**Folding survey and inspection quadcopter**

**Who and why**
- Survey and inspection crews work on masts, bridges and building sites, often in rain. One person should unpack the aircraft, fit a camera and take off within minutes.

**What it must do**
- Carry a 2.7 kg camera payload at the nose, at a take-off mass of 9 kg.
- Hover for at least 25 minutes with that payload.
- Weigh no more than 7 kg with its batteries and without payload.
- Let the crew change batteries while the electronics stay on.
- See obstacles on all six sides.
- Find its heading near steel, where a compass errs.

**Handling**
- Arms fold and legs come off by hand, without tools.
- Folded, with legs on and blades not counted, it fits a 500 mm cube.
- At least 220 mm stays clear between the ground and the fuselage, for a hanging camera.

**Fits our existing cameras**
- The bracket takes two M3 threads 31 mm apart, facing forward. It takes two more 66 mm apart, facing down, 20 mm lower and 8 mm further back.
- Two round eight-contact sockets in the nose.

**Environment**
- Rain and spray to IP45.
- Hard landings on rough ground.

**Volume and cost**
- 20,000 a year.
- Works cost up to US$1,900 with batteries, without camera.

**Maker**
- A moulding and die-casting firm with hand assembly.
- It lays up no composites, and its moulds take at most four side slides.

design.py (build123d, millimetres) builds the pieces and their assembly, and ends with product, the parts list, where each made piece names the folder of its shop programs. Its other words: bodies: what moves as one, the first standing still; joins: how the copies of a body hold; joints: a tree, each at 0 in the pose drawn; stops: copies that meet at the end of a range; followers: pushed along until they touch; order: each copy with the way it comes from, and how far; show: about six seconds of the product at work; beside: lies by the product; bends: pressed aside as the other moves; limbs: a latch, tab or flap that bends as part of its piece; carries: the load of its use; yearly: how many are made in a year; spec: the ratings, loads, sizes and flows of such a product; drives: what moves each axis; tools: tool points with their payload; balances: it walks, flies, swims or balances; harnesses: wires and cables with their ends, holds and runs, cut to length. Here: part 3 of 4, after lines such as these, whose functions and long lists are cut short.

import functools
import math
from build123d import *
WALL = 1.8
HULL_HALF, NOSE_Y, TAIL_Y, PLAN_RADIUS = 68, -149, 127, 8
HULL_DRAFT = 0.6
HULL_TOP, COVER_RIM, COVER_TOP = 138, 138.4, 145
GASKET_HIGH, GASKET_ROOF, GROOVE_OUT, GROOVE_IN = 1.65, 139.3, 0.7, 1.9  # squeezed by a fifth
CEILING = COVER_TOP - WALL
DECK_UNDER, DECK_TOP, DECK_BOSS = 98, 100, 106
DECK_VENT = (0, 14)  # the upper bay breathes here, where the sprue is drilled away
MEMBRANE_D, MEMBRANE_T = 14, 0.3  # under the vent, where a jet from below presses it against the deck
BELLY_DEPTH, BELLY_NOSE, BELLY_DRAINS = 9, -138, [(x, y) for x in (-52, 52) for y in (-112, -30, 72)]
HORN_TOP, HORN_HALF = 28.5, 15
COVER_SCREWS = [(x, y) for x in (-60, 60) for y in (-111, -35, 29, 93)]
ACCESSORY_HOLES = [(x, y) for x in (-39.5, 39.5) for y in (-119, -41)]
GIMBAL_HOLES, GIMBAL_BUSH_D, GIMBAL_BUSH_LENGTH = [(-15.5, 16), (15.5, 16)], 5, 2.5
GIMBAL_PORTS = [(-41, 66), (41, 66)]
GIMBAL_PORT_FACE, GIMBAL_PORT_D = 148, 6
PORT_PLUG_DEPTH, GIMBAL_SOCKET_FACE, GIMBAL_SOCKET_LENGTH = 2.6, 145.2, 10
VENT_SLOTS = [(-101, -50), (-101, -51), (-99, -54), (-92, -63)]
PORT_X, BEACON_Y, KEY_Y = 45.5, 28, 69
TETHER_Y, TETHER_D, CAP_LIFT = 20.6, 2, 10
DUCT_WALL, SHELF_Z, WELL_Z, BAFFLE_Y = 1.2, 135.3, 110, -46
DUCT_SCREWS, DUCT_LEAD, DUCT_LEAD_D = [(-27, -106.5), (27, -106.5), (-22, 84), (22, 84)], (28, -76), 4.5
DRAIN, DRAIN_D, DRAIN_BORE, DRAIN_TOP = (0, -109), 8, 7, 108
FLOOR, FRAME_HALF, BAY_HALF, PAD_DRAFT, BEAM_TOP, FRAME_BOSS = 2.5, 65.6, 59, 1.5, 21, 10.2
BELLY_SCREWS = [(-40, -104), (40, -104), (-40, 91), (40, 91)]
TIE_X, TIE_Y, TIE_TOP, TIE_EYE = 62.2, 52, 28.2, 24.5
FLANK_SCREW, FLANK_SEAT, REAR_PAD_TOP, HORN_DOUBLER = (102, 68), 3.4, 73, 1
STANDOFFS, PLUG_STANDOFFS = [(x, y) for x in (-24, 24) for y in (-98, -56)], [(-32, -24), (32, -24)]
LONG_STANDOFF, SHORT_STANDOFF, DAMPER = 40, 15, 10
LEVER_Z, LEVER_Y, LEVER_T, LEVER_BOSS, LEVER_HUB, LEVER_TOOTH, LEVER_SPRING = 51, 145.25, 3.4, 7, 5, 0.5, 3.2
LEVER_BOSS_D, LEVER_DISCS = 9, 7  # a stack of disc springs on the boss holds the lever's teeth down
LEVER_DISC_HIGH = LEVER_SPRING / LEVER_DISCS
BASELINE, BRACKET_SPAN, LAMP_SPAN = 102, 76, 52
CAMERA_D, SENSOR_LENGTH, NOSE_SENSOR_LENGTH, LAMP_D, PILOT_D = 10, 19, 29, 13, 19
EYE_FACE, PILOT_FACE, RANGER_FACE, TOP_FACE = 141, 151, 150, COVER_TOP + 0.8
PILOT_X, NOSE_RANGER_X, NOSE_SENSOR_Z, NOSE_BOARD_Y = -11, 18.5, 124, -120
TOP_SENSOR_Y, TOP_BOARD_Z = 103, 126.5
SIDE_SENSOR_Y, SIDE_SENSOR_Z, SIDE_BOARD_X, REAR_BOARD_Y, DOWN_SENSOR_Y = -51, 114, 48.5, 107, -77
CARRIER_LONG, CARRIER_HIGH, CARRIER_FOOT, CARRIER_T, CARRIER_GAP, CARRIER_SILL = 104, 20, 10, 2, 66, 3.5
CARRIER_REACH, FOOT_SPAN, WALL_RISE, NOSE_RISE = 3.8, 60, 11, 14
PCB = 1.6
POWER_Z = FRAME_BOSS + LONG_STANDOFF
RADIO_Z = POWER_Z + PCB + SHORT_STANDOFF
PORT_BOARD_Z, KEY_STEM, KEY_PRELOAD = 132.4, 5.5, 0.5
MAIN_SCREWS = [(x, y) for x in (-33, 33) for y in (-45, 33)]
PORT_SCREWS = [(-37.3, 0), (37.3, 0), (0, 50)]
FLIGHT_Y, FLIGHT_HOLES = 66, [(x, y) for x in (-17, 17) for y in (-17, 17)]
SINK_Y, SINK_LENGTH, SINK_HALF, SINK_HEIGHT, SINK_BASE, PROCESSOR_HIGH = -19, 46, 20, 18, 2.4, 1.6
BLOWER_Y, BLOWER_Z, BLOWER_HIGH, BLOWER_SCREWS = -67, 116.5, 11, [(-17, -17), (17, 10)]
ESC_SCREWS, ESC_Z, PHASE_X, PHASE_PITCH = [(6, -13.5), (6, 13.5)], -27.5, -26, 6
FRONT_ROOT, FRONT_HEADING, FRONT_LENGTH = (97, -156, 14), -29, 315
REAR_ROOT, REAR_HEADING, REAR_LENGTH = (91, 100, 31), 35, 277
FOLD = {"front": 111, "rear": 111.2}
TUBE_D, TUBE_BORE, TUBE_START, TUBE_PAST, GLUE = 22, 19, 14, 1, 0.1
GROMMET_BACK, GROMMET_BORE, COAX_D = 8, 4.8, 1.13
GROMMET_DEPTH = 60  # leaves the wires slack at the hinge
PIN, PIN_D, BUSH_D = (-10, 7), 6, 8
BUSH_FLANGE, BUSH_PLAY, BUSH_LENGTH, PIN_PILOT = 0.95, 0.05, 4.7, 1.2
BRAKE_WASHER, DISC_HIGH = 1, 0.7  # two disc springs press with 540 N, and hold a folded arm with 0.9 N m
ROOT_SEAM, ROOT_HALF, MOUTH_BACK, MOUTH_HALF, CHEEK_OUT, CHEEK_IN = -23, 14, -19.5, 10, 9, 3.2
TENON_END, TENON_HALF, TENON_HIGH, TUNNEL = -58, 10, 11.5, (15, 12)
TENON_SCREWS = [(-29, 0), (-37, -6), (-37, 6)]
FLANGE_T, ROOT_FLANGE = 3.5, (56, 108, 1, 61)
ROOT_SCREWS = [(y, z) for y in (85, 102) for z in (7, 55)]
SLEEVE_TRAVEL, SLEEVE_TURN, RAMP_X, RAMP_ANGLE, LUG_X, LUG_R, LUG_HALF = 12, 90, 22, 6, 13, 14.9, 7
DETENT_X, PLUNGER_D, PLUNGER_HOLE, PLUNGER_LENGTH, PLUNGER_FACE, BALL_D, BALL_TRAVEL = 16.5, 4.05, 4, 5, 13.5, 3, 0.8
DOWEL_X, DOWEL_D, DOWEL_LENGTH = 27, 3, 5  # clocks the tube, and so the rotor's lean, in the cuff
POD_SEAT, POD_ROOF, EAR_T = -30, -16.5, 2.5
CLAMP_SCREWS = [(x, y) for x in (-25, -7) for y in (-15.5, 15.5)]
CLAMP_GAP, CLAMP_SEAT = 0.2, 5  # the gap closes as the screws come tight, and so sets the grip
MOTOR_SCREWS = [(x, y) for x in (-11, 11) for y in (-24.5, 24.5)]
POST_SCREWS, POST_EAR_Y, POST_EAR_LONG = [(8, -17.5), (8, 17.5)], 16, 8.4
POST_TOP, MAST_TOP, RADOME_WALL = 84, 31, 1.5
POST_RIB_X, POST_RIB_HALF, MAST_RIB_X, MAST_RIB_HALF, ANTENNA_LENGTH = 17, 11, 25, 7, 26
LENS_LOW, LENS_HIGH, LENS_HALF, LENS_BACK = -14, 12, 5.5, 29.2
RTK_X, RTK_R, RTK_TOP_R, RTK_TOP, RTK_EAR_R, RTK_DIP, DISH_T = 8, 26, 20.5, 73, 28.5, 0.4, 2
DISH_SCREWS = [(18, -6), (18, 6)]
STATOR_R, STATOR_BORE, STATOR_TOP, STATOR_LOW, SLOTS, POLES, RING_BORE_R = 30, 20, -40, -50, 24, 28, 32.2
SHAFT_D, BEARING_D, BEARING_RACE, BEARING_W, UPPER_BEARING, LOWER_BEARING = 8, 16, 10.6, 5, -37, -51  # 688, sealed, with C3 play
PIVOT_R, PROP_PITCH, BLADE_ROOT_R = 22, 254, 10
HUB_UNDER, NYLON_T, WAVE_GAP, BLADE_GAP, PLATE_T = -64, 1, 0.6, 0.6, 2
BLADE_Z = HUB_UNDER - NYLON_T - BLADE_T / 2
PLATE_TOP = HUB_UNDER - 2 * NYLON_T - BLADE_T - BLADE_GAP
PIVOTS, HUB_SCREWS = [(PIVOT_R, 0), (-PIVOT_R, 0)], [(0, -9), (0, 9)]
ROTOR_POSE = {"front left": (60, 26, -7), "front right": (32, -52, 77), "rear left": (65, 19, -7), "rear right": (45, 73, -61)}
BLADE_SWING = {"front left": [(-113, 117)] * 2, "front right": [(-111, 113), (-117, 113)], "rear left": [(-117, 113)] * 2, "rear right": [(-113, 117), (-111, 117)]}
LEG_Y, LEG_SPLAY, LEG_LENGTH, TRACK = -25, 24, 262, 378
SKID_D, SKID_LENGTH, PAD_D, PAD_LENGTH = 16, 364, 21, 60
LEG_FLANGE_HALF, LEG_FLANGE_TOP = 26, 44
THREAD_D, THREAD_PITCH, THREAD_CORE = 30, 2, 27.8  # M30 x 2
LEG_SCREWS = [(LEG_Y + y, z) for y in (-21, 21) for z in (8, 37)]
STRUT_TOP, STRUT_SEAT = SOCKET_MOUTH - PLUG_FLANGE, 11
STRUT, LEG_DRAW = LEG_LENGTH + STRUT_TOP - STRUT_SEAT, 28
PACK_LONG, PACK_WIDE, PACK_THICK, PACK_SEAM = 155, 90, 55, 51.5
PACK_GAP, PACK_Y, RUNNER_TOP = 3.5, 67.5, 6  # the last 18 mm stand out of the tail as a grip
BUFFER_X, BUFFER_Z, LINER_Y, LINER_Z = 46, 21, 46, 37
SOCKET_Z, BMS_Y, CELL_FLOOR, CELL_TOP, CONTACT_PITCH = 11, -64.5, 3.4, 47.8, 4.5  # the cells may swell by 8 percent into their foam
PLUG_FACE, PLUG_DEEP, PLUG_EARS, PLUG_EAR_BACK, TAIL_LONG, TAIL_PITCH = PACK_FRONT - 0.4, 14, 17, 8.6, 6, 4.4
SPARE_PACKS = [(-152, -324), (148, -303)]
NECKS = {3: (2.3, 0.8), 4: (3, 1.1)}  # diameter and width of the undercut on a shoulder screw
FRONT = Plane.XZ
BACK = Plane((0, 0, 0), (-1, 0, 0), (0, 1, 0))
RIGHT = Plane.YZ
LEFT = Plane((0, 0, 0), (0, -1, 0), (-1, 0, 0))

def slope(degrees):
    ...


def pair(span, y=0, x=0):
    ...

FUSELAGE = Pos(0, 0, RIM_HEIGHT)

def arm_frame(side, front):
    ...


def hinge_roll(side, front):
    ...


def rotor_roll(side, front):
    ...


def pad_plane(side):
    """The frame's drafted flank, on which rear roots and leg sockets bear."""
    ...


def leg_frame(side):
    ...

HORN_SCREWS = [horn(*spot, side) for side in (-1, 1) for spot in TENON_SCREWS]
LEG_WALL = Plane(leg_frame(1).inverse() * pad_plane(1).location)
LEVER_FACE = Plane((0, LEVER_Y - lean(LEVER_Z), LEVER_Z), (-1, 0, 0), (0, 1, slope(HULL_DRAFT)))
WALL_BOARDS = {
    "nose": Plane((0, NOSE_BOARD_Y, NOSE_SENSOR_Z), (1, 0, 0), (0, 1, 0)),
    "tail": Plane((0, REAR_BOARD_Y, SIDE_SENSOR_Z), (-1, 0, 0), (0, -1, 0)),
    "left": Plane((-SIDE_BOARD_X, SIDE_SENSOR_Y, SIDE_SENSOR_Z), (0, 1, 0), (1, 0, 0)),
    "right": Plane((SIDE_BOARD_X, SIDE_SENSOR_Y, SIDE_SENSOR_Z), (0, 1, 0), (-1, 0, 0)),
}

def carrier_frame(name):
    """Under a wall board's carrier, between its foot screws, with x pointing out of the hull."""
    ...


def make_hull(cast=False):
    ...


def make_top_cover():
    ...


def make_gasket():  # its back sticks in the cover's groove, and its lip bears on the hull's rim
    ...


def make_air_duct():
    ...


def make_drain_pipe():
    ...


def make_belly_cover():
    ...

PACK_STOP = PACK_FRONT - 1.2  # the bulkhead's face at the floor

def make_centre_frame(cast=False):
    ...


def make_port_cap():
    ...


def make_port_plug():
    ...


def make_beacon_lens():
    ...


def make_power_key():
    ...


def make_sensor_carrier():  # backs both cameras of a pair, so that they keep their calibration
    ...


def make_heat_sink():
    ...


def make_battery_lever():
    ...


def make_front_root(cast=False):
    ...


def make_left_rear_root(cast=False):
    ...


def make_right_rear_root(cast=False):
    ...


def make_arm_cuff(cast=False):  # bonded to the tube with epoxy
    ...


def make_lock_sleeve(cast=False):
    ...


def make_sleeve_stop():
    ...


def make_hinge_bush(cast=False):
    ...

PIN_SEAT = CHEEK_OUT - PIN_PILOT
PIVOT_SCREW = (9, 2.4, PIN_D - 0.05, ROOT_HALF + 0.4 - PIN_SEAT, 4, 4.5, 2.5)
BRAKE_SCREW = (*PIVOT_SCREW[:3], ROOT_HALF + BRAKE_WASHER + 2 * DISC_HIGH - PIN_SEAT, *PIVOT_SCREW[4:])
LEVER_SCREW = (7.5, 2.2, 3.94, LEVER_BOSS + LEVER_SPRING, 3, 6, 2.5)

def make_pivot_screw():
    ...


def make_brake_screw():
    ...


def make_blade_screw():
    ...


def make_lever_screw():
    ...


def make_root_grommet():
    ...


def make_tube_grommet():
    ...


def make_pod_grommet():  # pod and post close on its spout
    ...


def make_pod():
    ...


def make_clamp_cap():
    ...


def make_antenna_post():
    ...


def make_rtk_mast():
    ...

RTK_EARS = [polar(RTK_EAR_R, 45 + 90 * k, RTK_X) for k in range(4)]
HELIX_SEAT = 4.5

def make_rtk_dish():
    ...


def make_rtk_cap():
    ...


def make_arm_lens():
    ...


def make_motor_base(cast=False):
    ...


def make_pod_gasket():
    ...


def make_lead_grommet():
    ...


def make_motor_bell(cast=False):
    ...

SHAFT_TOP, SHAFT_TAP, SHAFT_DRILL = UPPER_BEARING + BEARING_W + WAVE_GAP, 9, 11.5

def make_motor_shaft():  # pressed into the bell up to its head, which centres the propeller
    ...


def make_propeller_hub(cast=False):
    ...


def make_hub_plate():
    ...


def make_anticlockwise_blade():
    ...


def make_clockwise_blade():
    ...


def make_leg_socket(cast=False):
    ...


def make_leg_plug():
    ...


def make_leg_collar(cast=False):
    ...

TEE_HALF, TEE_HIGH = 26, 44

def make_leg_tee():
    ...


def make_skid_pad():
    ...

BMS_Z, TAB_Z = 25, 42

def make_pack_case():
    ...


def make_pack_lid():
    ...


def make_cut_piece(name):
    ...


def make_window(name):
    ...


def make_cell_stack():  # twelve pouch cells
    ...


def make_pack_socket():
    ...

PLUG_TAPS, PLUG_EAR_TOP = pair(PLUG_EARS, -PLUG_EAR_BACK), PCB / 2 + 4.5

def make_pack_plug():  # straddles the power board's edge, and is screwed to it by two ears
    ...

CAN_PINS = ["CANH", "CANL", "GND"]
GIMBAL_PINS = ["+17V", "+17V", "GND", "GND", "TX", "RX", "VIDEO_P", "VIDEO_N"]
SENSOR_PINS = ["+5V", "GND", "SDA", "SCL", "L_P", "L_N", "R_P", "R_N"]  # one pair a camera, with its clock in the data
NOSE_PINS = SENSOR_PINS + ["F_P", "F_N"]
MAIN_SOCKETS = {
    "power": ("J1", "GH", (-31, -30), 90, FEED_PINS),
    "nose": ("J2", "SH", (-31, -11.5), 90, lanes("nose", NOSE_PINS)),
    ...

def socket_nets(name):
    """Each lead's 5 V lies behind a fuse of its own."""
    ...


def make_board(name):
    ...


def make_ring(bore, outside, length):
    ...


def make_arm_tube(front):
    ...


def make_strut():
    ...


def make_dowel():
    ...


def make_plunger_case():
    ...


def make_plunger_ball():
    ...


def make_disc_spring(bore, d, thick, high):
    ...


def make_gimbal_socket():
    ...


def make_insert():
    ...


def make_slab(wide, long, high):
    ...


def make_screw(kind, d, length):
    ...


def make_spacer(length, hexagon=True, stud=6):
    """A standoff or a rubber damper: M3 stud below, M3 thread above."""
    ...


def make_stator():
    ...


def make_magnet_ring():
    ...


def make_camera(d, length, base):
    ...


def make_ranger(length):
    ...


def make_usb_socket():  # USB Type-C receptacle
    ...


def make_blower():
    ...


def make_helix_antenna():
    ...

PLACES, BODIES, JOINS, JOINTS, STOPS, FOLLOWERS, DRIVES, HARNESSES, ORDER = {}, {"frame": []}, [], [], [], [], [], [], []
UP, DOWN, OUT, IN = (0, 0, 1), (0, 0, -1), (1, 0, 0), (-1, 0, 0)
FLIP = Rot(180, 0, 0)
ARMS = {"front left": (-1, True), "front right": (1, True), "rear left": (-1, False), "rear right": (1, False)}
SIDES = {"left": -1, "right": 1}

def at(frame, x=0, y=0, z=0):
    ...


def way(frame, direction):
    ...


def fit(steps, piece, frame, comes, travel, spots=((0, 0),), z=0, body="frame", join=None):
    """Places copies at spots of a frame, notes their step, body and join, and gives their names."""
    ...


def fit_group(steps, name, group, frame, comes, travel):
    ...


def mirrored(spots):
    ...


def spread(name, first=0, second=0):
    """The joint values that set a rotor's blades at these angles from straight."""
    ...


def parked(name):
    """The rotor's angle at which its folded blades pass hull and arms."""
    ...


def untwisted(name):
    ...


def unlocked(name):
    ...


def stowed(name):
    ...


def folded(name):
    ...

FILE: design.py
def build_motor(name, pod):
    arm, rotor, motor, bell_steps = f"{name} arm", f"{name} rotor", [], []
    base = fit(motor, "Motor base", pod, UP, 0, body=arm)
    fit(motor, "Lead grommet", pod, DOWN, 25, z=POD_SEAT, body=arm, join=(base, "press"))
    fit(motor, "Pod gasket", pod, UP, 10, z=POD_SEAT, body=arm)
    inner_rings = []
    for z, comes in ((UPPER_BEARING, UP), (LOWER_BEARING, DOWN)):
        fit(motor, "Bearing outer ring", pod, comes, 15, z=z, body=arm, join=(base, "press"))
        inner_rings.append(fit([], "Bearing inner ring", pod, comes, 15, z=z, body=rotor))
        motor[-1]["put"].append(inner_rings[-1])
    stator = fit(motor, "Stator", pod, DOWN, 25, body=arm, join=(base, "glue"))
    bell = fit(bell_steps, "Motor bell", pod * Rot(0, 0, ROTOR_POSE[name][0]), UP, 0, body=rotor)
    shaft = fit(bell_steps, "Motor shaft", pod, DOWN, 35, body=rotor, join=(bell, "press"))
    JOINS.extend([inner, shaft, "glue"] for inner in inner_rings)  # they slide on, and their retaining compound sets under the wave washer's preload
    ring = fit(bell_steps, "Magnet ring", pod, UP, 30, body=rotor, join=(bell, "glue"))
    fit_group(motor, f"{name} bell", bell_steps, pod, DOWN, 30)
    fit(motor, "Bearing wave washer", pod, UP, 10, z=UPPER_BEARING + BEARING_W, body=rotor)
    fit(motor, "Shaft washer", pod, UP, 10, z=SHAFT_TOP, body=rotor)
    fit(motor, "Shaft screw", pod, UP, 15, z=SHAFT_TOP + 1, body=rotor)
    fit(motor, "Controller gap pad", pod, UP, 10, [(-15.5, 0)], POD_SEAT, arm, (base, "glue"))
    controller = fit(motor, "Speed controller", pod, UP, 15, z=ESC_Z, body=arm)
    fit(motor, "Screw M2.5x6", pod, UP, 12, ESC_SCREWS, ESC_Z + PCB, arm)
    JOINTS.append({"name": rotor, "type": "hinge", "on": arm, "moves": rotor, "at": at(pod, z=LOWER_BEARING), "axis": way(pod, UP)})
    DRIVES.append({"joint": rotor, "by": [stator, ring], "rated": 0.8, "peak": 1.3, "speed": 27000, "brake": False})  # 9 and 15 A; hovering at 9 kg takes 0.62 N m
    phases = {"stator": {"on": stator, "by": "lead", "at": at(pod, PHASE_X, 0, STATOR_TOP + 2), "out": way(pod, UP), "row": way(pod, (0, 1, 0)), "pitch": PHASE_PITCH},
              "controller": {"board": controller, "ref": "J2", "out": way(pod, DOWN)}}
    HARNESSES.append({"name": f"{name} motor leads".capitalize(), "after": controller, "ends": phases, "runs": [["stator", 11, "controller"]],
                      "wires": [[phase, f"stator.{k}", f"controller.{k}", f"AWG18 silicone {colour}", 12] for k, (phase, colour) in enumerate(zip("UVW", ("yellow", "blue", "black")), 1)]})
    return motor, controller

def build_arm(name, side, front):
    arm, length = f"{name} arm", FRONT_LENGTH if front else REAR_LENGTH
    line = FUSELAGE * arm_frame(side, front)
    hinge, leant = (line * Rot(roll(side, front), 0, 0) for roll in (hinge_roll, rotor_roll))
    pod = leant * Pos(length, 0, 0)
    along, root_steps, steps, pod_steps, post_steps = line * RIGHT.location, [], [], [], []
    # Root with its bushes
    root = fit(root_steps, "Front root", hinge, UP, 0) if front else fit(root_steps, "Left rear root" if side < 0 else "Right rear root", line, UP, 0)
    lugs = [hinge * Pos(*PIN), hinge * Pos(*PIN) * FLIP]
    lower, upper = sorted(lugs, key=lambda lug: way(lug, UP)[2])
    under = hinge if lower is lugs[0] else hinge * FLIP
    for lug in lugs:
        bush = fit([], "Hinge bush", lug, DOWN, 0, z=CHEEK_OUT + BUSH_PLAY, join=(root, "press"))
        root_steps.append({"put": [bush], "path": [way(lug, (0, 0, -8)), way(hinge, (0, 40, 0))]})
    if front:
        fit_group(ORDER, f"{name} root", root_steps, line, UP, 40)
        fit(ORDER, "Screw M3x8", line * FLIP, UP, 15, TENON_SCREWS, FRONT_ROOT[2] + HORN_DOUBLER)
    else:
        pad = FUSELAGE * pad_plane(side).location
        fit_group(ORDER, f"{name} root", root_steps, pad, UP, 20)
        fit(ORDER, "Countersunk screw M3x8", pad, UP, 15, [(side * y, z) for y, z in ROOT_SCREWS], FLANGE_T - 0.03)
    # Tube, cuff, sleeve and pod
    tube = fit(steps, "Front tube" if front else "Rear tube", leant * RIGHT.location, UP, 0, z=TUBE_START, body=arm)
    inner = fit(steps, "Tube grommet", along, DOWN, GROMMET_DEPTH + 10, z=TUBE_START + GROMMET_DEPTH, body=arm, join=(tube, "press"))
    outer = fit(steps, "Pod grommet", along, UP, 20, z=length - GROMMET_BACK, body=arm, join=(tube, "press"))
    cuff = fit(steps, "Arm cuff", hinge, IN, 40, body=arm, join=(tube, "glue"))
    fit(steps, "Dowel", hinge, UP, 10, [(DOWEL_X, 0)], TUBE_BORE / 2, arm, (cuff, "press"))
    sleeve = fit(steps, "Lock sleeve", under * RIGHT.location, UP, length + 10, body=f"{name} sleeve")
    steps[-1]["turn"] = {"at": at(line), "axis": way(line, IN), "angle": SLEEVE_TURN}
    plunger = under * Pos(DETENT_X, 0, PLUNGER_FACE) * FLIP
    fit(steps, "Plunger case", plunger, DOWN, 10, body=f"{name} sleeve", join=(sleeve, "press"))
    ball = fit([], "Plunger ball", plunger, DOWN, 10, body=f"{name} detent")
    steps[-1]["put"].append(ball)
    stop = fit(steps, "Sleeve stop", along, UP, length, body=arm, join=(cuff, "glue"))
    shell = fit(pod_steps, "Pod", pod, UP, 0, body=arm)  # pod and cap are a split clamp, which four screws draw onto the tube
    fit(pod_steps, "Insert M3", pod, UP, 10, CLAMP_SCREWS, 0, arm, (shell, "press"))
    fit_group(steps, f"{name} pod", pod_steps, pod, DOWN, 30)
    fit(steps, "Clamp cap", pod, UP, 25, body=arm)
    fit(steps, "Clamp screw", pod, UP, 22, CLAMP_SCREWS, CLAMP_SEAT, arm)
    motor, controller = build_motor(name, pod)
    fit_group(steps, f"{name} motor", motor, pod, DOWN, 25)
    fit(steps, "Screw M3x8", pod, UP, 45, MOTOR_SCREWS, POD_SEAT + EAR_T, arm)
    fit_group(ORDER, arm, steps, line, OUT, 40)
    fit(ORDER, "Pivot screw", upper, UP, 16, z=PIN_SEAT + PIVOT_SCREW[3], body=arm)
    brake, between = [], lower * Pos(0, 0, ROOT_HALF + BRAKE_WASHER + DISC_HIGH)
    fit(brake, "Brake screw", lower, UP, 0, z=PIN_SEAT + BRAKE_SCREW[3], body=arm)
    for disc, comes in ((between * FLIP, UP), (between, DOWN)):
        fit(brake, "Disc spring", disc, comes, 16, z=-DISC_HIGH, body=arm)
    fit(brake, "Brake washer", lower, DOWN, 16, z=ROOT_HALF, body=arm)
    fit_group(ORDER, f"{name} brake", brake, lower, UP, 18)
    if front:
        fit(ORDER, "Root grommet", along, DOWN, 7, z=TENON_END, join=(root, "press"))
    # Light and antennas
    lens = fit(ORDER, "Arm lens", pod * RIGHT.location, (0, 1, 0), 25, z=LENS_BACK, body=arm, join=(shell, "glue"))
    post = fit(post_steps, "Antenna post" if front else "RTK mast", pod, UP, 0, body=arm)
    JOINS.extend([post, other, "glue"] for other in (shell, lens))  # a bead of silicone against rain; two screws hold the post
    rib, top = (POST_RIB_X, POST_TOP) if front else (MAST_RIB_X, MAST_TOP)
    strip = pod * Pos(rib, 0, top - WALL - 0.5 - ANTENNA_LENGTH / 2)
    aerials = [fit(post_steps, "Link antenna", strip * LEFT.location, (0, -1, 0), top + 5, body=arm, join=(post, "glue"))]
    if not front:
        crown = pod * Pos(0, 0, MAST_TOP)
        dish = fit(post_steps, "RTK dish", crown, UP, 10, body=arm, join=(post, "glue"))  # dish and cap are likewise screwed down on silicone
        fit(post_steps, "Tapping screw 2.2x6.5", crown, UP, 12, DISH_SCREWS, DISH_T, arm)
        aerials.append(fit(post_steps, "RTK antenna", crown, UP, 10, [(RTK_X, 0)], HELIX_SEAT, arm, (dish, "glue")))
        fit(post_steps, "RTK cap", crown, UP, 45, z=DISH_T, body=arm, join=(dish, "glue"))
        fit(post_steps, "Tapping screw 2.2x6.5", crown, UP, 45, RTK_EARS, DISH_T + 2, arm)
    fit_group(ORDER, f"{name} post", post_steps[:2], pod, UP, 25)
    fit(ORDER, "Tapping screw 2.2x9.5", pod, UP, 15, POST_SCREWS, 2, arm)
    ORDER.extend(post_steps[2:])
    behind = name.replace("front", "rear")
    loose = stowed(name) | (stowed(behind) | folded(behind) if front else {})
    JOINTS.append({"name": f"{name} fold", "type": "hinge", "on": "frame", "moves": arm, "at": at(lugs[0]), "axis": way(hinge, UP), "range": [0, FOLD[name.split()[0]]], "after": loose, "holds_by": [sleeve, root]})
    JOINTS.append({"name": f"{name} sleeve", "type": "turn-slide", "on": arm, "moves": f"{name} sleeve", "at": at(line, RAMP_X + 6), "axis": way(line, OUT),
                   "range": {"slide": [0, SLEEVE_TRAVEL], "turn": [-SLEEVE_TURN, 0]}, "after": {f"{name} sleeve.turn": -SLEEVE_TURN}, "holds_by": [ball, cuff]})
    JOINTS.append({"name": f"{name} detent", "type": "slide", "on": f"{name} sleeve", "moves": f"{name} detent", "at": at(plunger, z=-1), "axis": way(plunger, DOWN), "range": [0, BALL_TRAVEL]})
    FOLLOWERS.append({"joint": f"{name} detent", "between": [ball, cuff], "toward": -1})
    STOPS.extend({"joint": f"{name} sleeve.slide", "at": end, "between": [sleeve, other]} for end, other in ((0, cuff), (SLEEVE_TRAVEL, stop)))
    STOPS.extend({"joint": f"{name} fold", "at": angle, "between": [cuff, root]} for angle in (0, FOLD[name.split()[0]]))
    return {"line": line, "hinge": hinge, "pod": pod, "strip": strip, "tube": tube, "controller": controller, "grommets": (inner, outer), "aerials": aerials}


def build_propeller(name, side, front):
    rotor, steps, (turn, *angles) = f"{name} rotor", [], ROTOR_POSE[name]
    disc = FRAMES[name]["pod"] * Rot(0, 0, turn)
    fit(steps, "Propeller hub", disc, UP, 0, body=rotor)
    fit(steps, "Blade washer", disc, DOWN, 15, PIVOTS, HUB_UNDER - NYLON_T, rotor)
    blades = []
    for k, angle in enumerate(angles):
        pivot = disc * Rot(0, 0, 180 * k) * Pos(PIVOT_R, 0, BLADE_Z) * Rot(0, 0, angle)
        blades.append((fit(steps, "Anticlockwise blade" if (side < 0) == front else "Clockwise blade", pivot, DOWN, 25, body=f"{name} blade {k + 1}"), pivot))
    washers = fit(steps, "Blade washer", disc, DOWN, 15, PIVOTS, PLATE_TOP + BLADE_GAP, rotor)
    fit(steps, "Blade wave washer", disc, DOWN, 15, PIVOTS, PLATE_TOP, rotor)
    fit(steps, "Hub plate", disc, DOWN, 25, z=PLATE_TOP - PLATE_T, body=rotor)
    fit(steps, "Blade screw", disc * FLIP, UP, 25, PIVOTS, PLATE_T - PLATE_TOP, rotor)
    fit_group(ORDER, f"{name} propeller", steps, disc, DOWN, 25)
    fit(ORDER, "Hub screw", disc * FLIP, UP, 28, HUB_SCREWS, PLATE_T - PLATE_TOP, rotor)
    for k, ((blade, pivot), washer) in enumerate(zip(blades, washers)):
        JOINTS.append({"name": f"{name} blade {k + 1}", "type": "hinge", "on": rotor, "moves": f"{name} blade {k + 1}", "at": at(pivot), "axis": way(pivot, UP),
                       "range": [end - angles[k] for end in BLADE_SWING[name][k]], "holds_by": [washer, blade]})


def build_leg(name, side):
    leg, body, steps = FUSELAGE * leg_frame(side), f"{name} leg", []
    foot = leg * Pos(0, 0, -LEG_LENGTH)
    tee = fit(steps, "Leg tee", foot, UP, 0, body=body)
    skid = fit(steps, "Skid", foot * BACK.location, UP, SKID_LENGTH, z=-SKID_LENGTH / 2, body=body, join=(tee, "glue"))
    for end in (FRONT, BACK):
        fit(steps, "Skid pad", foot * end.location, UP, PAD_LENGTH + 5, z=SKID_LENGTH / 2, body=body, join=(skid, "press"))
    strut = fit(steps, "Strut", foot, UP, TEE_HIGH, z=STRUT_SEAT, body=body, join=(tee, "glue"))
    collar = fit(steps, "Leg collar", leg, UP, 30, body=f"{name} collar")
    plug = fit(steps, "Leg plug", leg, UP, 50, body=body, join=(strut, "glue"))
    fit_group(ORDER, body, steps, leg, DOWN, 40)
    off = 360 * LEG_DRAW / THREAD_PITCH  # five turns free the collar, which then slides down the strut
    JOINTS.append({"name": f"{name} collar", "type": "screw", "on": "frame", "moves": f"{name} collar", "at": at(leg, z=-9), "axis": way(leg, DOWN), "pitch": THREAD_PITCH, "range": [0, off], "comes_out": True})
    JOINTS.append({"name": body, "type": "slide", "on": "frame", "moves": body, "at": at(leg), "axis": way(leg, DOWN), "range": [0, LEG_DRAW], "after": {f"{name} collar": off},
                   "comes_out": True, "lifted": True, "holds_by": [collar, plug]})


def build_sensor_board(name, frame, lamps=False):
    steps, nose = [], name == "nose"
    board = fit(steps, "Nose board" if nose else "Sensor board", frame, UP, 0)
    fit(steps, "Stereo camera", frame, DOWN, 10, pair(BASELINE), join=(board, "solder"))
    if nose:
        fit(steps, "Pilot camera", frame, DOWN, 10, [(PILOT_X, 0)], join=(board, "solder"))
        fit(steps, "Nose ranger", frame * Pos(NOSE_RANGER_X, 0) * Rot(0, 0, 90), DOWN, 10, join=(board, "solder"))
    else:
        fit(steps, "Infrared ranger", frame, DOWN, 10, join=(board, "solder"))
    if lamps:
        fit(steps, "Lamp", frame, DOWN, 10, pair(LAMP_SPAN), join=(board, "solder"))
    SENSORS[name] = board, frame
    return steps


def build_pack(pack, body):
    steps, core = [], []
    case = fit(steps, "Pack case", pack, UP, 0, body=body)
    cells = fit(core, "Cell stack", pack, UP, 0, body=body, join=(case, "glue"))
    face = pack * Pos(0, BMS_Y, BMS_Z) * FRONT.location
    board = fit(core, "Pack board", face, UP, 10, body=body, join=(cells, "solder"))
    fit(core, "Pack socket", face, UP, 10, [(0, SOCKET_Z - BMS_Z)], PCB, body, (board, "solder"))
    fit_group(steps, f"{case} cells", core, pack, UP, 50)
    fit(steps, "Pack foam", pack, UP, 10, [(0, 6)], CELL_TOP, body, (cells, "glue"))
    fit(steps, "Pack lid", pack, UP, 25, body=body, join=(case, "weld"))  # ultrasonic
    return steps


def fit_windows(steps, shell, face, z, x, y):
    """Over a stereo pair and the ranger between them."""
    fit(steps, "Camera window", FUSELAGE * face.location, UP, 8, pair(BASELINE, y, x), z, join=(shell, "glue"))
    fit(steps, "Ranger window", FUSELAGE * face.location, UP, 8, [(x, y)], z, join=(shell, "glue"))


SENSORS = {}
fit(ORDER, "Centre frame", FUSELAGE, UP, 0)
for side in SIDES.values():
    fit(ORDER, "Leg socket", FUSELAGE * leg_frame(side), tuple(LEG_WALL.z_dir), 20)
    fit(ORDER, "Countersunk screw M3x8", FUSELAGE * pad_plane(side).location, UP, 15, [(side * y, z) for y, z in LEG_SCREWS], FLANGE_T - 0.03)
fit(ORDER, "Pack buffer", FUSELAGE * Plane((0, PACK_STOP, FLOOR), (-1, 0, 0), (0, 1, slope(HULL_DRAFT))).location, UP, 10, pair(2 * BUFFER_X, BUFFER_Z), join=("Centre frame-1", "glue"))

# Nose bay: downward sensors, power board, radio board
BELOW = FUSELAGE * Pos(0, DOWN_SENSOR_Y, FRAME_BOSS)
fit_group(ORDER, "downward sensors", build_sensor_board("down", BELOW, lamps=True), BELOW, UP, 40)
fit(ORDER, "Screw M2.5x6", BELOW, UP, 15, pair(BRACKET_SPAN), PCB)
fit(ORDER, "Long standoff", FUSELAGE, UP, 45, STANDOFFS + PLUG_STANDOFFS, FRAME_BOSS)
BAYS = {name: FUSELAGE * Plane((side * PACK_GAP, PACK_Y, RUNNER_TOP + PACK_WIDE / 2), (0, 0, -side), (side, 0, 0)).location for name, side in SIDES.items()}
power = []
fit(power, "Power board", FUSELAGE, UP, 0, z=POWER_Z)
for bay in BAYS.values():
    mouth = bay * Pos(0, PLUG_FACE - PACK_Y, SOCKET_Z) * BACK.location
    fit(power, "Pack plug", mouth, UP, 20, join=("Power board-1", "solder"))
    fit(power, "Screw M3x6", mouth * LEFT.location, UP, 25, PLUG_TAPS, PCB / 2)
fit_group(ORDER, "power board", power, FUSELAGE, UP, 40)
fit(ORDER, "Screw M3x6", FUSELAGE, UP, 25, PLUG_STANDOFFS, POWER_Z + PCB)
fit(ORDER, "Short standoff", FUSELAGE, UP, 20, STANDOFFS, POWER_Z + PCB)
fit(ORDER, "Radio board", FUSELAGE, UP, 20, z=RADIO_Z)
fit(ORDER, "Screw M3x6", FUSELAGE, UP, 15, STANDOFFS, RADIO_Z + PCB)

FRAMES = {name: build_arm(name, *kind) for name, kind in ARMS.items()}
for side in SIDES.values():
    fit(ORDER, "Bay liner", FUSELAGE * Plane((side * BAY_HALF, LINER_Y, 0), (0, -side, 0), (-side, 0, slope(HULL_DRAFT))).location, UP, 20, [(0, LINER_Z)], join=("Centre frame-1", "glue"))

# Hull and upper bay
hull_steps = []
FLIGHT = FUSELAGE * Pos(0, FLIGHT_Y, DECK_BOSS)
fit(hull_steps, "Hull", FUSELAGE, UP, 0)
fit(hull_steps, "Vent membrane", FUSELAGE, DOWN, 100, [DECK_VENT], DECK_UNDER - MEMBRANE_T, join=("Hull-1", "glue"))
fit(hull_steps, "Insert M3", FLIGHT, UP, 45, FLIGHT_HOLES, join=("Hull-1", "press"))
GIMBAL_SOCKETS = fit(hull_steps, "Gimbal socket", FUSELAGE * FRONT.location, DOWN, 15, GIMBAL_PORTS, GIMBAL_SOCKET_FACE, join=("Hull-1", "glue"))
fit(hull_steps, "Port plug", FUSELAGE * FRONT.location, UP, 12, GIMBAL_PORTS, GIMBAL_PORT_FACE, join=("Hull-1", "press"))
NOSE = FUSELAGE * FRONT.location * Pos(0, NOSE_SENSOR_Z)
fit(hull_steps, "Camera window", NOSE, UP, 8, pair(BASELINE), EYE_FACE, join=("Hull-1", "glue"))
fit(hull_steps, "Pilot window", NOSE, UP, 8, [(PILOT_X, 0)], PILOT_FACE, join=("Hull-1", "glue"))
fit(hull_steps, "Ranger window", NOSE * Pos(NOSE_RANGER_X, 0) * Rot(0, 0, 90), UP, 8, z=RANGER_FACE, join=("Hull-1", "glue"))
for face, z, x in ((BACK, TAIL_Y, 0), (LEFT, HULL_HALF, -SIDE_SENSOR_Y), (RIGHT, HULL_HALF, SIDE_SENSOR_Y)):
    fit_windows(hull_steps, "Hull-1", face, z, x, SIDE_SENSOR_Z)
for name, plane in WALL_BOARDS.items():
    face, foot = FUSELAGE * plane.location, FUSELAGE * carrier_frame(name).location
    group = build_sensor_board(name, face)
    fit(group, "Sensor carrier", foot, IN, 20, join=(SENSORS[name][0], "glue"))
    fit(group, "Screw M2x4", face * FLIP, UP, 25, pair(BRACKET_SPAN))
    hull_steps += [{"group": f"{name} sensors", "steps": group}, {"put": [f"@{name} sensors"], "path": [way(face, (0, 0, {"nose": 17, "tail": 15}.get(name, 7))), [0, 0, 50]]}]
    fit(hull_steps, "Tapping screw 2.2x6.5", foot, UP, 45, [(0, y) for y, _ in pair(FOOT_SPAN)], CARRIER_T)
fit_group(ORDER, "hull", hull_steps, FUSELAGE, UP, 100)
fit(ORDER, "Countersunk screw M3x8", FUSELAGE, UP, 12, HORN_SCREWS, HORN_TOP - 0.03)
for side in SIDES.values():
    fit(ORDER, "Countersunk screw M3x8", FUSELAGE * pad_plane(side).location, UP, 12, [(side * FLANK_SCREW[0], FLANK_SCREW[1])], FLANK_SEAT - 0.03)
fit(ORDER, "Gimbal bush", FUSELAGE * FRONT.location, UP, 8, GIMBAL_HOLES, -NOSE_Y - GIMBAL_BUSH_LENGTH, join=("Hull-1", "glue"))  # a gimbal's bracket bears on the frame through these
fit(ORDER, "Drain pipe", FUSELAGE, UP, 150, [DRAIN], join=("Hull-1", "glue"))
main, CHIP = [], FUSELAGE * Pos(0, SINK_Y, DECK_BOSS + PCB)
fit(main, "Main board", FUSELAGE, UP, 0, z=DECK_BOSS)
fit(main, "Processor", CHIP, UP, 10, join=("Main board-1", "solder"))
fit(main, "Processor gap pad", CHIP, UP, 10, z=PROCESSOR_HIGH, join=("Processor-1", "glue"))
fit_group(ORDER, "main board", main, FUSELAGE, UP, 45)
fit(ORDER, "Tapping screw 2.2x6.5", FUSELAGE, UP, 45, MAIN_SCREWS, DECK_BOSS + PCB)
fit(ORDER, "Damper", FLIGHT, UP, 45, FLIGHT_HOLES)
fit(ORDER, "Flight controller", FLIGHT, UP, 30, z=DAMPER)
fit(ORDER, "Screw M3x6", FLIGHT, UP, 30, FLIGHT_HOLES, DAMPER + PCB)

# Covers
lid, ROOF, ABOVE = [], FUSELAGE * FLIP, FUSELAGE * Pos(0, TOP_SENSOR_Y, TOP_BOARD_Z) * FLIP
fit(lid, "Top cover", FUSELAGE, UP, 0)
fit(lid, "Insert M3", FUSELAGE, UP, 10, ACCESSORY_HOLES, COVER_TOP, join=("Top cover-1", "press"))
fit_windows(lid, "Top cover-1", Plane.XY, TOP_FACE, 0, TOP_SENSOR_Y)
fit(lid, "Lamp window", FUSELAGE, UP, 8, pair(LAMP_SPAN, TOP_SENSOR_Y), TOP_FACE, join=("Top cover-1", "glue"))
fit(lid, "Gasket", FUSELAGE, DOWN, 25, z=GASKET_ROOF, join=("Top cover-1", "press"))
fit(lid, "Blower mesh", ROOF, UP, 20, [(0, -sum(VENT_SLOTS[0]) / 2)], -CEILING, join=("Top cover-1", "glue"))
cooler, BLOWER = [], FUSELAGE * Pos(0, BLOWER_Y, BLOWER_Z)
fit(cooler, "Air duct", FUSELAGE, UP, 0, join=("Top cover-1", "glue"))  # screwed up on a bead of silicone
fit(cooler, "Heat sink", FUSELAGE, UP, 35, [(0, SINK_Y)], WELL_Z + DUCT_WALL, join=("Air duct-1", "glue"))
fit(cooler, "Blower", BLOWER, UP, 35)
fit(cooler, "Tapping screw 2.2x6.5", BLOWER, UP, 35, BLOWER_SCREWS, 2)
fit_group(lid, "cooler", cooler, FUSELAGE, DOWN, 25)
fit(lid, "Tapping screw 2.2x6.5", ROOF, UP, 35, mirrored(DUCT_SCREWS), -SHELF_Z)
fit(lid, "Beacon lens", FUSELAGE, DOWN, 25, [(0, BEACON_Y)], CEILING, join=("Top cover-1", "glue"))
fit(lid, "Power key", FUSELAGE, DOWN, 25, [(0, KEY_Y)], PORT_BOARD_Z + PCB)
ports = []
fit(ports, "Port board", FUSELAGE, UP, 0, z=PORT_BOARD_Z)
fit(ports, "USB socket", FUSELAGE, UP, 10, pair(2 * PORT_X), PORT_BOARD_Z + PCB, join=("Port board-1", "solder"))
fit_group(lid, "port board", ports, FUSELAGE, DOWN, 40)
fit(lid, "Tapping screw 2.2x6.5", ROOF, UP, 15, mirrored(PORT_SCREWS), -PORT_BOARD_Z)
fit_group(lid, "upward sensors", build_sensor_board("up", ABOVE, lamps=True), ABOVE, UP, 25)
fit(lid, "Tapping screw 2.2x6.5", ABOVE, UP, 12, pair(BRACKET_SPAN), PCB)
fit_group(ORDER, "top cover", lid, FUSELAGE, UP, 45)
fit(ORDER, "Sealing washer", FUSELAGE, UP, 10, COVER_SCREWS, HULL_TOP + 3.5)
fit(ORDER, "Tapping screw 2.2x9.5", FUSELAGE, UP, 18, COVER_SCREWS, HULL_TOP + 3.8)
for name, side in SIDES.items():
    cap = fit(ORDER, "Port cap", FUSELAGE, UP, 8, [(side * PORT_X, 0)], COVER_TOP, f"{name} port cap")
    JOINTS.append({"name": f"{name} port cap", "type": "slide", "on": "frame", "moves": f"{name} port cap", "at": at(FUSELAGE, side * PORT_X, 0, COVER_TOP - 1), "axis": UP, "range": [0, CAP_LIFT], "holds_by": [cap, "Top cover-1"]})
belly = []
fit(belly, "Belly cover", FUSELAGE, UP, 0)
fit_windows(belly, "Belly cover-1", Plane(FLIP), BELLY_DEPTH, 0, -DOWN_SENSOR_Y)
fit(belly, "Lamp window", ROOF, UP, 8, pair(LAMP_SPAN, -DOWN_SENSOR_Y), BELLY_DEPTH, join=("Belly cover-1", "glue"))
fit_group(ORDER, "belly cover", belly, FUSELAGE, DOWN, 15)
fit(ORDER, "Screw M3x6", ROOF, UP, 18, mirrored(BELLY_SCREWS), 2)

for name, side in SIDES.items():
    build_leg(name, side)
for name, kind in ARMS.items():
    build_propeller(name, *kind)

# The working packs in the bay
for k, (name, bay) in enumerate(BAYS.items(), 1):
    fit_group(ORDER, f"{name} pack", build_pack(bay, f"{name} pack"), bay, (0, 1, 0), PACK_LONG + 20)
    JOINTS.append({"name": f"{name} pack", "type": "slide", "on": "frame", "moves": f"{name} pack", "at": at(bay, z=PACK_THICK / 2), "axis": [0, 1, 0], "range": [0, PACK_LONG + 15],
                   "after": {"battery lever.turn": -90}, "comes_out": True, "holds_by": ["Battery lever-1", f"Pack case-{k}"]})
LEVER = FUSELAGE * LEVER_FACE.location
fit(ORDER, "Battery lever", LEVER, UP, 10, body="battery lever")
for k in range(LEVER_DISCS):  # they face each way in turn, from a rim on the boss to a bore under the screw's head
    middle = LEVER * Pos(0, 0, LEVER_BOSS + (k + 0.5) * LEVER_DISC_HIGH)
    disc, comes = (middle, UP) if k % 2 else (middle * FLIP, DOWN)
    fit(ORDER, "Lever disc spring", disc, comes, 15, z=-LEVER_DISC_HIGH / 2)
fit(ORDER, "Lever screw", LEVER, UP, 25, z=LEVER_SCREW[3])
JOINTS.append({"name": "battery lever", "type": "turn-slide", "on": "frame", "moves": "battery lever", "at": at(LEVER, z=LEVER_BOSS / 2), "axis": way(LEVER, UP),
               "range": {"slide": [0, LEVER_TOOTH], "turn": [-90, 0]}, "after": {"battery lever.slide": LEVER_TOOTH}, "holds_by": ["Battery lever-1", "Centre frame-1"]})

before = len(BODIES["frame"])
for (x, y), (name, side) in zip(SPARE_PACKS, SIDES.items()):
    stand = Plane((x, y, PACK_LONG / 2), (side, 0, 0), (0, -1, 0)).location
    fit_group(ORDER, f"{name} spare pack", build_pack(stand, "frame"), stand, UP, 60)
BESIDE = BODIES["frame"][before:]


# ---------------------------------------------------------------- wiring
# Rails: VBAT, 52.8 V at most and 60 A at peak, from either pack through its 40 A fuse, its high-side switches and an ideal diode; a 15 A fuse for each arm.
#   From the power board: 12 V 2.5 A, 17 V 2 A for the gimbals, and 12VF, 0.1 A for the flight controller alone, from either of two converters.
#   From the main board: 5 V 4.2 A, with a fuse for each lead, and 3.3 V 1 A. Each pod and pack makes its own 12 V and 3.3 V.
# Each motor: the speed controller in its pod, which finds the rotor by the phases' voltages and has no brake; supply and CAN come by the arm's harness, with the antennas' coax.
# The six sensor boards (cameras, rangers, lamps), port board (beacon, power key), blower, radio board, gimbal sockets and flight controller: one lead each to the main board.
# The power key has a wire of its own to both packs, whose boards then close or open their switches: it starts the aircraft and cuts the drives.
def inside(x, y, z):
    return at(FUSELAGE, x, y, z)


def braided(*via):
    return {"via": list(via), "cover": "braid"}


def grommet_hold(grommet, where, line):
    return {"by": grommet, "at": where, "along": way(line, IN), "after": grommet}


def arm_harness(k, name, side, front):
    """Drawn through the bare tube with its plugs on, and plugged in the nose bay once the arm hangs in its root."""
    arm, mounted = FRAMES[name], {"after": f"@{name} arm"}
    line, hinge, pod, (inner, outer) = arm["line"], arm["hinge"], arm["pod"], arm["grommets"]
    plug = {"keyed": "by its label", **mounted}
    ends = {"controller": {"board": arm["controller"], "ref": "J1", "out": way(pod, UP)},
            "signal": {"board": arm["controller"], "ref": "J3"},
            "link": {"on": arm["aerials"][0], "by": "lead", "at": at(arm["strip"], -0.6, 0, -ANTENNA_LENGTH / 2), "out": way(pod, DOWN), "after": f"@{name} post"},
            "power": {"board": "Power board-1", "ref": f"J{3 + k}", **plug},
            "bus": {"board": "Power board-1", "ref": f"J{7 + k}", **plug},
            "radio": {"board": "Radio board-1", "ref": f"J{2 + k}", "exit": [0.7 * side, -0.7, 0], **plug}}
    holds = {"outer": grommet_hold(outer, at(pod, -GROMMET_BACK), line), "inner": grommet_hold(inner, at(line, TUBE_START + GROMMET_DEPTH), line)}
    between = (FRONT_LENGTH if front else REAR_LENGTH) - GROMMET_BACK - TUBE_START - GROMMET_DEPTH
    runs = [["controller", 59, at(pod, 23, 0, 2), at(pod, 14, 0, 7), "outer"], ["signal", 54, at(pod, 18, 7, -4), at(pod, 10, 7, 5), "outer"], braided("outer", between, "inner")]
    cables = [{"kind": "coax", "d": COAX_D, "from": "link", "to": "radio"}]
    if front:
        holds |= {"root": grommet_hold(f"Root grommet-{k + 1}", at(line, TENON_END + 3), line), "fork": {"at": inside(side * 38, -119, 52), "along": [0, 0, 1]}}
        runs += [["link", 78, at(pod, 10, -3, 14), "outer"], braided("inner", 134, at(hinge, -8), "root"), braided("root", 50, inside(side * 35, -122, 26), "fork"),
                 ["fork", 60, inside(side * 40, -108, 86), "power"], ["fork", 65, inside(side * 52, -108, 70), inside(side * 50, -92, 73), "bus"], ["fork", 45, inside(side * 28, -114, 69), "radio"]]
    else:
        ends |= {"gnss": {"on": arm["aerials"][1], "by": "solder", "at": at(pod, RTK_X + 2, 0, MAST_TOP + HELIX_SEAT), "out": way(pod, DOWN)},
                 "receiver": {"board": "Radio board-1", "ref": f"J{4 + k}", "exit": [0.7 * side, 0.7, 0], **plug}}
        holds |= {"root": {"tie": "Centre frame-1", "at": inside(side * TIE_X, TIE_Y, REAR_ROOT[2]), "along": [0, -1, 0], **mounted},
                  "flank": {"by": "glue", "on": "Centre frame-1", "at": inside(side * TIE_X, LEG_Y + 21, LEG_FLANGE_TOP + 2.7), "along": [0, -1, 0], **mounted},
                  "bend": {"by": "glue", "on": "Centre frame-1", "at": inside(side * TIE_X, LEG_Y - 21, LEG_FLANGE_TOP + 2.7), "along": [0, -1, 0], **mounted},
                  "fork": {"at": inside(side * 61, -64, 60), "along": [0, 0, 1]}}
        runs += [["link", 52, at(pod, 22, -6, -10), at(pod, 10, -5, -6), "outer"], ["gnss", 92, at(pod, 12, -2, 20), at(pod, 26, -8, 2), at(pod, 17, -8, -13), at(pod, 7, -4, -5), "outer"], braided("inner", 141, at(hinge, -8), at(hinge, -28, 4), inside(side * TIE_X, 64, REAR_ROOT[2]), "root"),
                 braided("root", 60, "flank", 42, "bend", 26, "fork"), ["fork", 52, inside(side * 50, -66, 86), "power"], ["fork", 35, inside(side * 50, -57, 70), "bus"],
                 ["fork", 50, inside(side * 50, -76, 73), "radio"], ["fork", 50, inside(side * 46, -55, 75), "receiver"]]
        cables.append({"kind": "coax", "d": COAX_D, "from": "gnss", "to": "receiver"})
    wires = [[f"VBAT>ARM{k + 1}", "controller.1", "power.2", "AWG18 silicone red", 12], ["GND", "controller.2", "power.1", "AWG18 silicone black", 12]]
    wires += [[net, f"signal.{n}", f"bus.{n}", f"AWG28 PTFE {colour(net)}", 0.1] for n, net in enumerate(CAN_PINS, 1)]
    return {"name": f"{name} arm".capitalize(), "after": arm["tube"], "ends": ends, "holds": holds, "runs": runs, "wires": wires, "cables": cables}


def colour(net):
    return "red" if net[0] == "+" else "black" if net == "GND" else "yellow" if net.endswith(("_P", "H", "TX", "SDA")) else "white"


def main_lead(name, end, after, amps, length, points, pins=None, tie=None, early=False):
    """A twisted lead from one of the main board's sockets. tie: a hold on its way, and the length that is left. An early lead is laid before the board is in."""
    (ref, series, *_), nets, far = MAIN_SOCKETS[name], socket_nets(name), name.split()[-1]
    size = "AWG26 PTFE" if series == "GH" else "AWG30 PTFE"
    wires = [[net if net == other else f"{net}>{other}", f"main.{n}", f"{far}.{n}", f"{size} {colour(net)}", amps if colour(net) in ("red", "black") else 0.02]
             for n, (net, other) in enumerate(zip(nets, pins or MAIN_SOCKETS[name][4]), 1)]
    return {"name": f"{name} lead".capitalize(), "after": after, "ends": {"main": {**socket("Main board-1", ref), **({"after": "@main board"} if early else {})}, far: end},
            "holds": {"tie": tie[0]} if tie else {}, "runs": [{"via": ["main", length, *(inside(*p) for p in points), *(["tie", tie[1]] if tie else []), far], "cover": "twisted"}], "wires": wires}


def socket(board, ref="J1"):
    return {"board": board, "ref": ref, "keyed": "by its label"}


HARNESSES += [arm_harness(k, name, *kind) for k, (name, kind) in enumerate(ARMS.items())]
HARNESSES += [
    main_lead("power", socket("Power board-1", "J11"), "Radio board-1", 1, 108, [(-31, -45, 124), (-32, -66, 104), (-38, -76, 80)], early=True),
    main_lead("radio", socket("Radio board-1"), "Radio board-1", 0.6, 115, [(30, -45, 124), (29, -66, 104), (24, -78, 90), (6, -95, 88)], early=True),
    main_lead("down", socket(SENSORS["down"][0]), "Long standoff-3", 0.6, 163, [(31, -35, 130), (34, -75, 118), (33, -90, 99), (25, -107, 80), (24, -107, 55)], SENSOR_PINS,
              ({"tie": "Long standoff-3", "at": inside(24, -102, 40), "along": DOWN}, 42), early=True),
    *(main_lead(f"{name} gimbal", {"on": copy, "by": "lead", "at": inside(x, GIMBAL_SOCKET_LENGTH - GIMBAL_SOCKET_FACE, z), "out": [0, 1, 0], "pitch": 0.6}, "@hull", 1, 135,
                [(side * 44, 10, 126), (side * 39, -20, 127), (side * 38, -76, 120)], GIMBAL_PINS, ({"by": "glue", "on": "Hull-1", "at": inside(side * 39, -89, DECK_TOP), "along": DOWN}, 70), early=True)
      for (name, side), copy, (x, z) in zip(SIDES.items(), GIMBAL_SOCKETS, GIMBAL_PORTS)),
    main_lead("nose", socket(SENSORS["nose"][0]), "@main board", 0.3, 110, [(-30, -35, 130), (-27, -90, 126)], NOSE_PINS),
    main_lead("left", socket(SENSORS["left"][0]), "@main board", 0.2, 55, [(-36, -10, 123), (-39, -30, 123)], SENSOR_PINS),
    main_lead("right", socket(SENSORS["right"][0]), "@main board", 0.2, 55, [(36, -12, 123), (39, -30, 123)], SENSOR_PINS),
    main_lead("tail", socket(SENSORS["tail"][0]), "@main board", 0.2, 95, [(-33, 34, 122), (-32, 80, 114), (-22, 92, 114)], SENSOR_PINS),
    main_lead("blower", {"on": "Blower-1", "by": "lead", "at": at(BLOWER, 11, 10, BLOWER_HIGH), "out": UP, "row": [0, 1, 0], "pitch": 1}, "Flight controller-1", 0.2, 115, [(27, -4, 122), (27, -62, 122)],
              tie=({"by": "glue", "on": "Air duct-1", "at": inside(DUCT_LEAD[0] - 1, DUCT_LEAD[1], SHELF_Z), "along": UP}, 38)),
    main_lead("flight", socket("Flight controller-1"), "Flight controller-1", 0.2, 32, [(-3, 42, 128)]),
    main_lead("port", socket("Port board-1"), "Flight controller-1", 0.6, 100, [(-36, 24, 122), (-42, 50, 124), (-26, 50, 129)]),
    main_lead("up", socket(SENSORS["up"][0]), "Flight controller-1", 0.6, 126, [(36, 32, 122), (44, 70, 110), (30, 94, 105), (16, 100, 108)], SENSOR_PINS),
]


def together(move, where=""):
    return {joint: value for name in ARMS if where in name for joint, value in move(name).items()}


def spun(name):
    """Seen from above, front left and rear right run anticlockwise, the others clockwise."""
    side, front = ARMS[name]
    return {f"{name} rotor": parked(name) + 4 * 360 * (-side if front else side)}


SHOW = [{"move": together(spread), "seconds": 0.6},
        {"move": together(spun), "seconds": 3, "steady": True},
        {"move": together(untwisted), "seconds": 0.6},
        {"move": together(unlocked), "seconds": 0.3},
        {"move": together(folded, "rear"), "seconds": 0.9},
        {"move": together(folded, "front"), "seconds": 0.9}]


def copies(piece, shape):
    return [place * shape for place in PLACES[piece]]

if __name__ == "__main__":
    assembly = Compound(children=[
        *copies("Centre frame", make_centre_frame()),  # Centre frame
        *copies("Hull", make_hull()),  # Hull
        *copies("Top cover", make_top_cover()),  # Top cover
        *copies("Belly cover", make_belly_cover()),  # Belly cover
        *copies("Gasket", make_gasket()),  # Gasket
        *copies("Port cap", make_port_cap()),  # Port cap
        *copies("Port plug", make_port_plug()),  # Port plug
        *copies("Beacon lens", make_beacon_lens()),  # Beacon lens
        *copies("Power key", make_power_key()),  # Power key
        *copies("Sensor carrier", make_sensor_carrier()),  # Sensor carrier
        *copies("Air duct", make_air_duct()),  # Air duct
        *copies("Drain pipe", make_drain_pipe()),  # Drain pipe
        *copies("Heat sink", make_heat_sink()),  # Heat sink
        *copies("Battery lever", make_battery_lever()),  # Battery lever
        *copies("Lever screw", make_lever_screw()),  # Lever screw
        *copies("Front root", make_front_root()),  # Front root
        *copies("Left rear root", make_left_rear_root()),  # Left rear root
        *copies("Right rear root", make_right_rear_root()),  # Right rear root
        *copies("Hinge bush", make_hinge_bush()),  # Hinge bush
        *copies("Pivot screw", make_pivot_screw()),  # Pivot screw
        *copies("Brake screw", make_brake_screw()),  # Brake screw
        *copies("Arm cuff", make_arm_cuff()),  # Arm cuff
        *copies("Lock sleeve", make_lock_sleeve()),  # Lock sleeve
        *copies("Sleeve stop", make_sleeve_stop()),  # Sleeve stop
        *copies("Root grommet", make_root_grommet()),  # Root grommet
        *copies("Tube grommet", make_tube_grommet()),  # Tube grommet
        *copies("Pod grommet", make_pod_grommet()),  # Pod grommet
        *copies("Pod", make_pod()),  # Pod
        *copies("Clamp cap", make_clamp_cap()),  # Clamp cap
        *copies("Antenna post", make_antenna_post()),  # Antenna post
        *copies("RTK mast", make_rtk_mast()),  # RTK mast
        *copies("RTK dish", make_rtk_dish()),  # RTK dish
        *copies("RTK cap", make_rtk_cap()),  # RTK cap
        *copies("Arm lens", make_arm_lens()),  # Arm lens
        *copies("Motor base", make_motor_base()),  # Motor base
        *copies("Pod gasket", make_pod_gasket()),  # Pod gasket
        *copies("Lead grommet", make_lead_grommet()),  # Lead grommet
        *copies("Motor bell", make_motor_bell()),  # Motor bell
        *copies("Motor shaft", make_motor_shaft()),  # Motor shaft
        *copies("Propeller hub", make_propeller_hub()),  # Propeller hub
        *copies("Hub plate", make_hub_plate()),  # Hub plate
        *copies("Blade screw", make_blade_screw()),  # Blade screw
        *copies("Anticlockwise blade", make_anticlockwise_blade()),  # Anticlockwise blade
        *copies("Clockwise blade", make_clockwise_blade()),  # Clockwise blade
        *copies("Leg socket", make_leg_socket()),  # Leg socket
        *copies("Leg plug", make_leg_plug()),  # Leg plug
        *copies("Leg collar", make_leg_collar()),  # Leg collar
        *copies("Leg tee", make_leg_tee()),  # Leg tee
        *copies("Skid pad", make_skid_pad()),  # Skid pad
        *copies("Pack case", make_pack_case()),  # Pack case
        *copies("Pack lid", make_pack_lid()),  # Pack lid
        *copies("Pack foam", make_cut_piece("Pack foam")),  # Pack foam
        *copies("Blower mesh", make_cut_piece("Blower mesh")),  # Blower mesh
        *copies("Bay liner", make_cut_piece("Bay liner")),  # Bay liner
        *copies("Pack buffer", make_cut_piece("Pack buffer")),  # Pack buffer
        *copies("Camera window", make_window("Camera window")),  # Camera window
        *copies("Pilot window", make_window("Pilot window")),  # Pilot window
        *copies("Lamp window", make_window("Lamp window")),  # Lamp window
        *copies("Ranger window", make_window("Ranger window")),  # Ranger window
        *copies("Speed controller", make_board("Speed controller")),  # Speed controller
        *copies("Power board", make_board("Power board")),  # Power board
        *copies("Radio board", make_board("Radio board")),  # Radio board
        *copies("Main board", make_board("Main board")),  # Main board
        *copies("Flight controller", make_board("Flight controller")),  # Flight controller
        *copies("Port board", make_board("Port board")),  # Port board
        *copies("Sensor board", make_board("Sensor board")),  # Sensor board
        *copies("Nose board", make_board("Nose board")),  # Nose board
        *copies("Pack board", make_board("Pack board")),  # Pack board
        *copies("Front tube", make_arm_tube(front=True)),  # Front tube
        *copies("Rear tube", make_arm_tube(front=False)),  # Rear tube
        *copies("Strut", make_strut()),  # Strut
        *copies("Skid", make_ring(SKID_D - 2, SKID_D, SKID_LENGTH)),  # Skid
        *copies("Stator", make_stator()),  # Stator
        *copies("Magnet ring", make_magnet_ring()),  # Magnet ring
        *copies("Bearing outer ring", make_ring(BEARING_RACE + 0.1, BEARING_D, BEARING_W)),  # Bearing outer ring
        *copies("Bearing inner ring", make_ring(SHAFT_D, BEARING_RACE, BEARING_W)),  # Bearing inner ring
        *copies("Cell stack", make_cell_stack()),  # Cell stack
        *copies("Pack socket", make_pack_socket()),  # Pack socket
        *copies("Pack plug", make_pack_plug()),  # Pack plug
        *copies("Stereo camera", make_camera(CAMERA_D, SENSOR_LENGTH, 10)),  # Stereo camera
        *copies("Pilot camera", make_camera(PILOT_D, NOSE_SENSOR_LENGTH, 20)),  # Pilot camera
        *copies("Infrared ranger", make_ranger(SENSOR_LENGTH)),  # Infrared ranger
        *copies("Nose ranger", make_ranger(NOSE_SENSOR_LENGTH)),  # Nose ranger
        *copies("Lamp", make_camera(LAMP_D, SENSOR_LENGTH, 13.4)),  # Lamp
        *copies("Link antenna", make_slab(12, ANTENNA_LENGTH, 0.8)),  # Link antenna
        *copies("RTK antenna", make_helix_antenna()),  # RTK antenna
        *copies("Processor", make_slab(17, 17, PROCESSOR_HIGH)),  # Processor
        *copies("Blower", make_blower()),  # Blower
        *copies("USB socket", make_usb_socket()),  # USB socket
        *copies("Gimbal socket", make_gimbal_socket()),  # Gimbal socket
        *copies("Gimbal bush", make_ring(3.2, GIMBAL_BUSH_D, GIMBAL_BUSH_LENGTH)),  # Gimbal bush
        *copies("Plunger case", make_plunger_case()),  # Plunger case
        *copies("Plunger ball", make_plunger_ball()),  # Plunger ball
        *copies("Dowel", make_dowel()),  # Dowel
        *copies("Disc spring", make_disc_spring(6.2, 12, 0.6, DISC_HIGH)),  # Disc spring
        *copies("Brake washer", make_ring(6.1, 12, BRAKE_WASHER)),  # Brake washer
        *copies("Processor gap pad", make_slab(17, 17, 2.5)),  # Processor gap pad
        *copies("Controller gap pad", make_slab(13, 26, 3)),  # Controller gap pad
        *copies("Damper", make_spacer(DAMPER, False, 4)),  # Damper
        *copies("Long standoff", make_spacer(LONG_STANDOFF)),  # Long standoff
        *copies("Short standoff", make_spacer(SHORT_STANDOFF)),  # Short standoff
        *copies("Insert M3", make_insert()),  # Insert M3
        *copies("Shaft washer", make_ring(4.3, 12, 1)),  # Shaft washer
        *copies("Bearing wave washer", make_ring(8.2, BEARING_RACE, 0.5)),  # Bearing wave washer
        *copies("Sealing washer", make_ring(2.2, 5, 0.3)),  # Sealing washer
        *copies("Vent membrane", make_ring(0, MEMBRANE_D, MEMBRANE_T)),  # Vent membrane
        *copies("Blade washer", make_ring(5.3, 10, NYLON_T)),  # Blade washer
        *copies("Blade wave washer", make_ring(5.3, 10, BLADE_GAP)),  # Blade wave washer
        *copies("Lever disc spring", make_disc_spring(4.2, 8, 0.3, LEVER_DISC_HIGH)),  # Lever disc spring
        *copies("Shaft screw", make_screw("button", 4, 8)),  # Shaft screw
        *copies("Hub screw", make_screw("button", 3, 22)),  # Hub screw
        *copies("Clamp screw", make_screw("cap", 3, 10)),  # Clamp screw
        *copies("Screw M3x8", make_screw("button", 3, 8)),  # Screw M3x8
        *copies("Screw M3x6", make_screw("button", 3, 6)),  # Screw M3x6
        *copies("Screw M2.5x6", make_screw("button", 2.5, 6)),  # Screw M2.5x6
        *copies("Screw M2x4", make_screw("cap", 2, 4)),  # Screw M2x4
        *copies("Countersunk screw M3x8", make_screw("countersunk", 3, 8)),  # Countersunk screw M3x8
        *copies("Tapping screw 2.2x6.5", make_screw("tapping", 2.2, 6.5)),  # Tapping screw 2.2x6.5
        *copies("Tapping screw 2.2x9.5", make_screw("tapping", 2.2, 9.5)),  # Tapping screw 2.2x9.5
    ])

GREY, CHARCOAL, BLACK, GREY_PAINT, BLACK_PAINT, CARBON = "#4b4e58 plastic", "#33353b plastic", "#1e1f21 plastic", "#4b4e58 paint", "#222326 paint", "#35363a plastic"


def made(folder, material, finish, **more):
    return {"folder": folder, "material": material, "finish": finish, **more}


def bought(name, finish, grams=None, **more):
    return {"bought": name, "finish": finish, **({"grams": grams} if grams else {}), **more}


def thread(male, d, start, end):
    return {"male": male, "d": d, "pitch": {3: 0.5, 4: 0.7, THREAD_D: THREAD_PITCH}[d], "from": list(start), "to": list(end)}


def screw_thread(sizes):
    grip, d, length = sizes[3:6]
    return [thread(True, d, (0, 0, -grip - NECKS[d][1]), (0, 0, -grip - length))]


def spacer_threads(length, stud=6):
    return [thread(True, 3, (0, 0, 0), (0, 0, -stud)), thread(False, 3, (0, 0, length), (0, 0, length - 6))]


def carbon_tube(d, bore, length, more=""):
    return bought(f"roll-wrapped carbon fibre tube {d} x {bore}, {length} long{more}", CARBON, round(1.55e-3 * math.pi / 4 * (d * d - bore * bore) * length))


MOTOR = "frameless brushless outrunner motor 6010, 24 slots 28 poles, 110 rpm/V, 48 V 700 W"
PLUNGER = "press-fit spring plunger 4 x 5, ball 3, 2.5 to 6.5 N"
product = {
    "name": "Industrial quadcopter",
    "yearly": 20000,
    "pieces": {
        "Centre frame": made("centre_frame", "aluminium A380", GREY_PAINT, threads=[thread(False, 3, LEVER_FACE.origin, LEVER_FACE.offset(-12).origin)]),
        "Hull": made("hull", "PC-ABS", GREY),
        "Top cover": made("top_cover", "PC-ABS", "#565861 plastic"),
        "Belly cover": made("belly_cover", "PC-ABS", GREY),
        "Gasket": made("gasket", "silicone", "dark grey rubber"),
        "Port cap": made("port_cap", "rubber EPDM", "#565861 rubber"),
        "Port plug": made("port_plug", "rubber EPDM", "#33353b rubber"),
        "Beacon lens": made("beacon_lens", "PC", "clear"),
        "Power key": made("power_key", "silicone", "#6a6c74 rubber"),
        "Sensor carrier": made("sensor_carrier", "aluminium 6063-T6", "aluminium"),
        "Air duct": made("air_duct", "PC-ABS", BLACK),
        "Drain pipe": made("drain_pipe", "aluminium 6063-T6", "aluminium"),
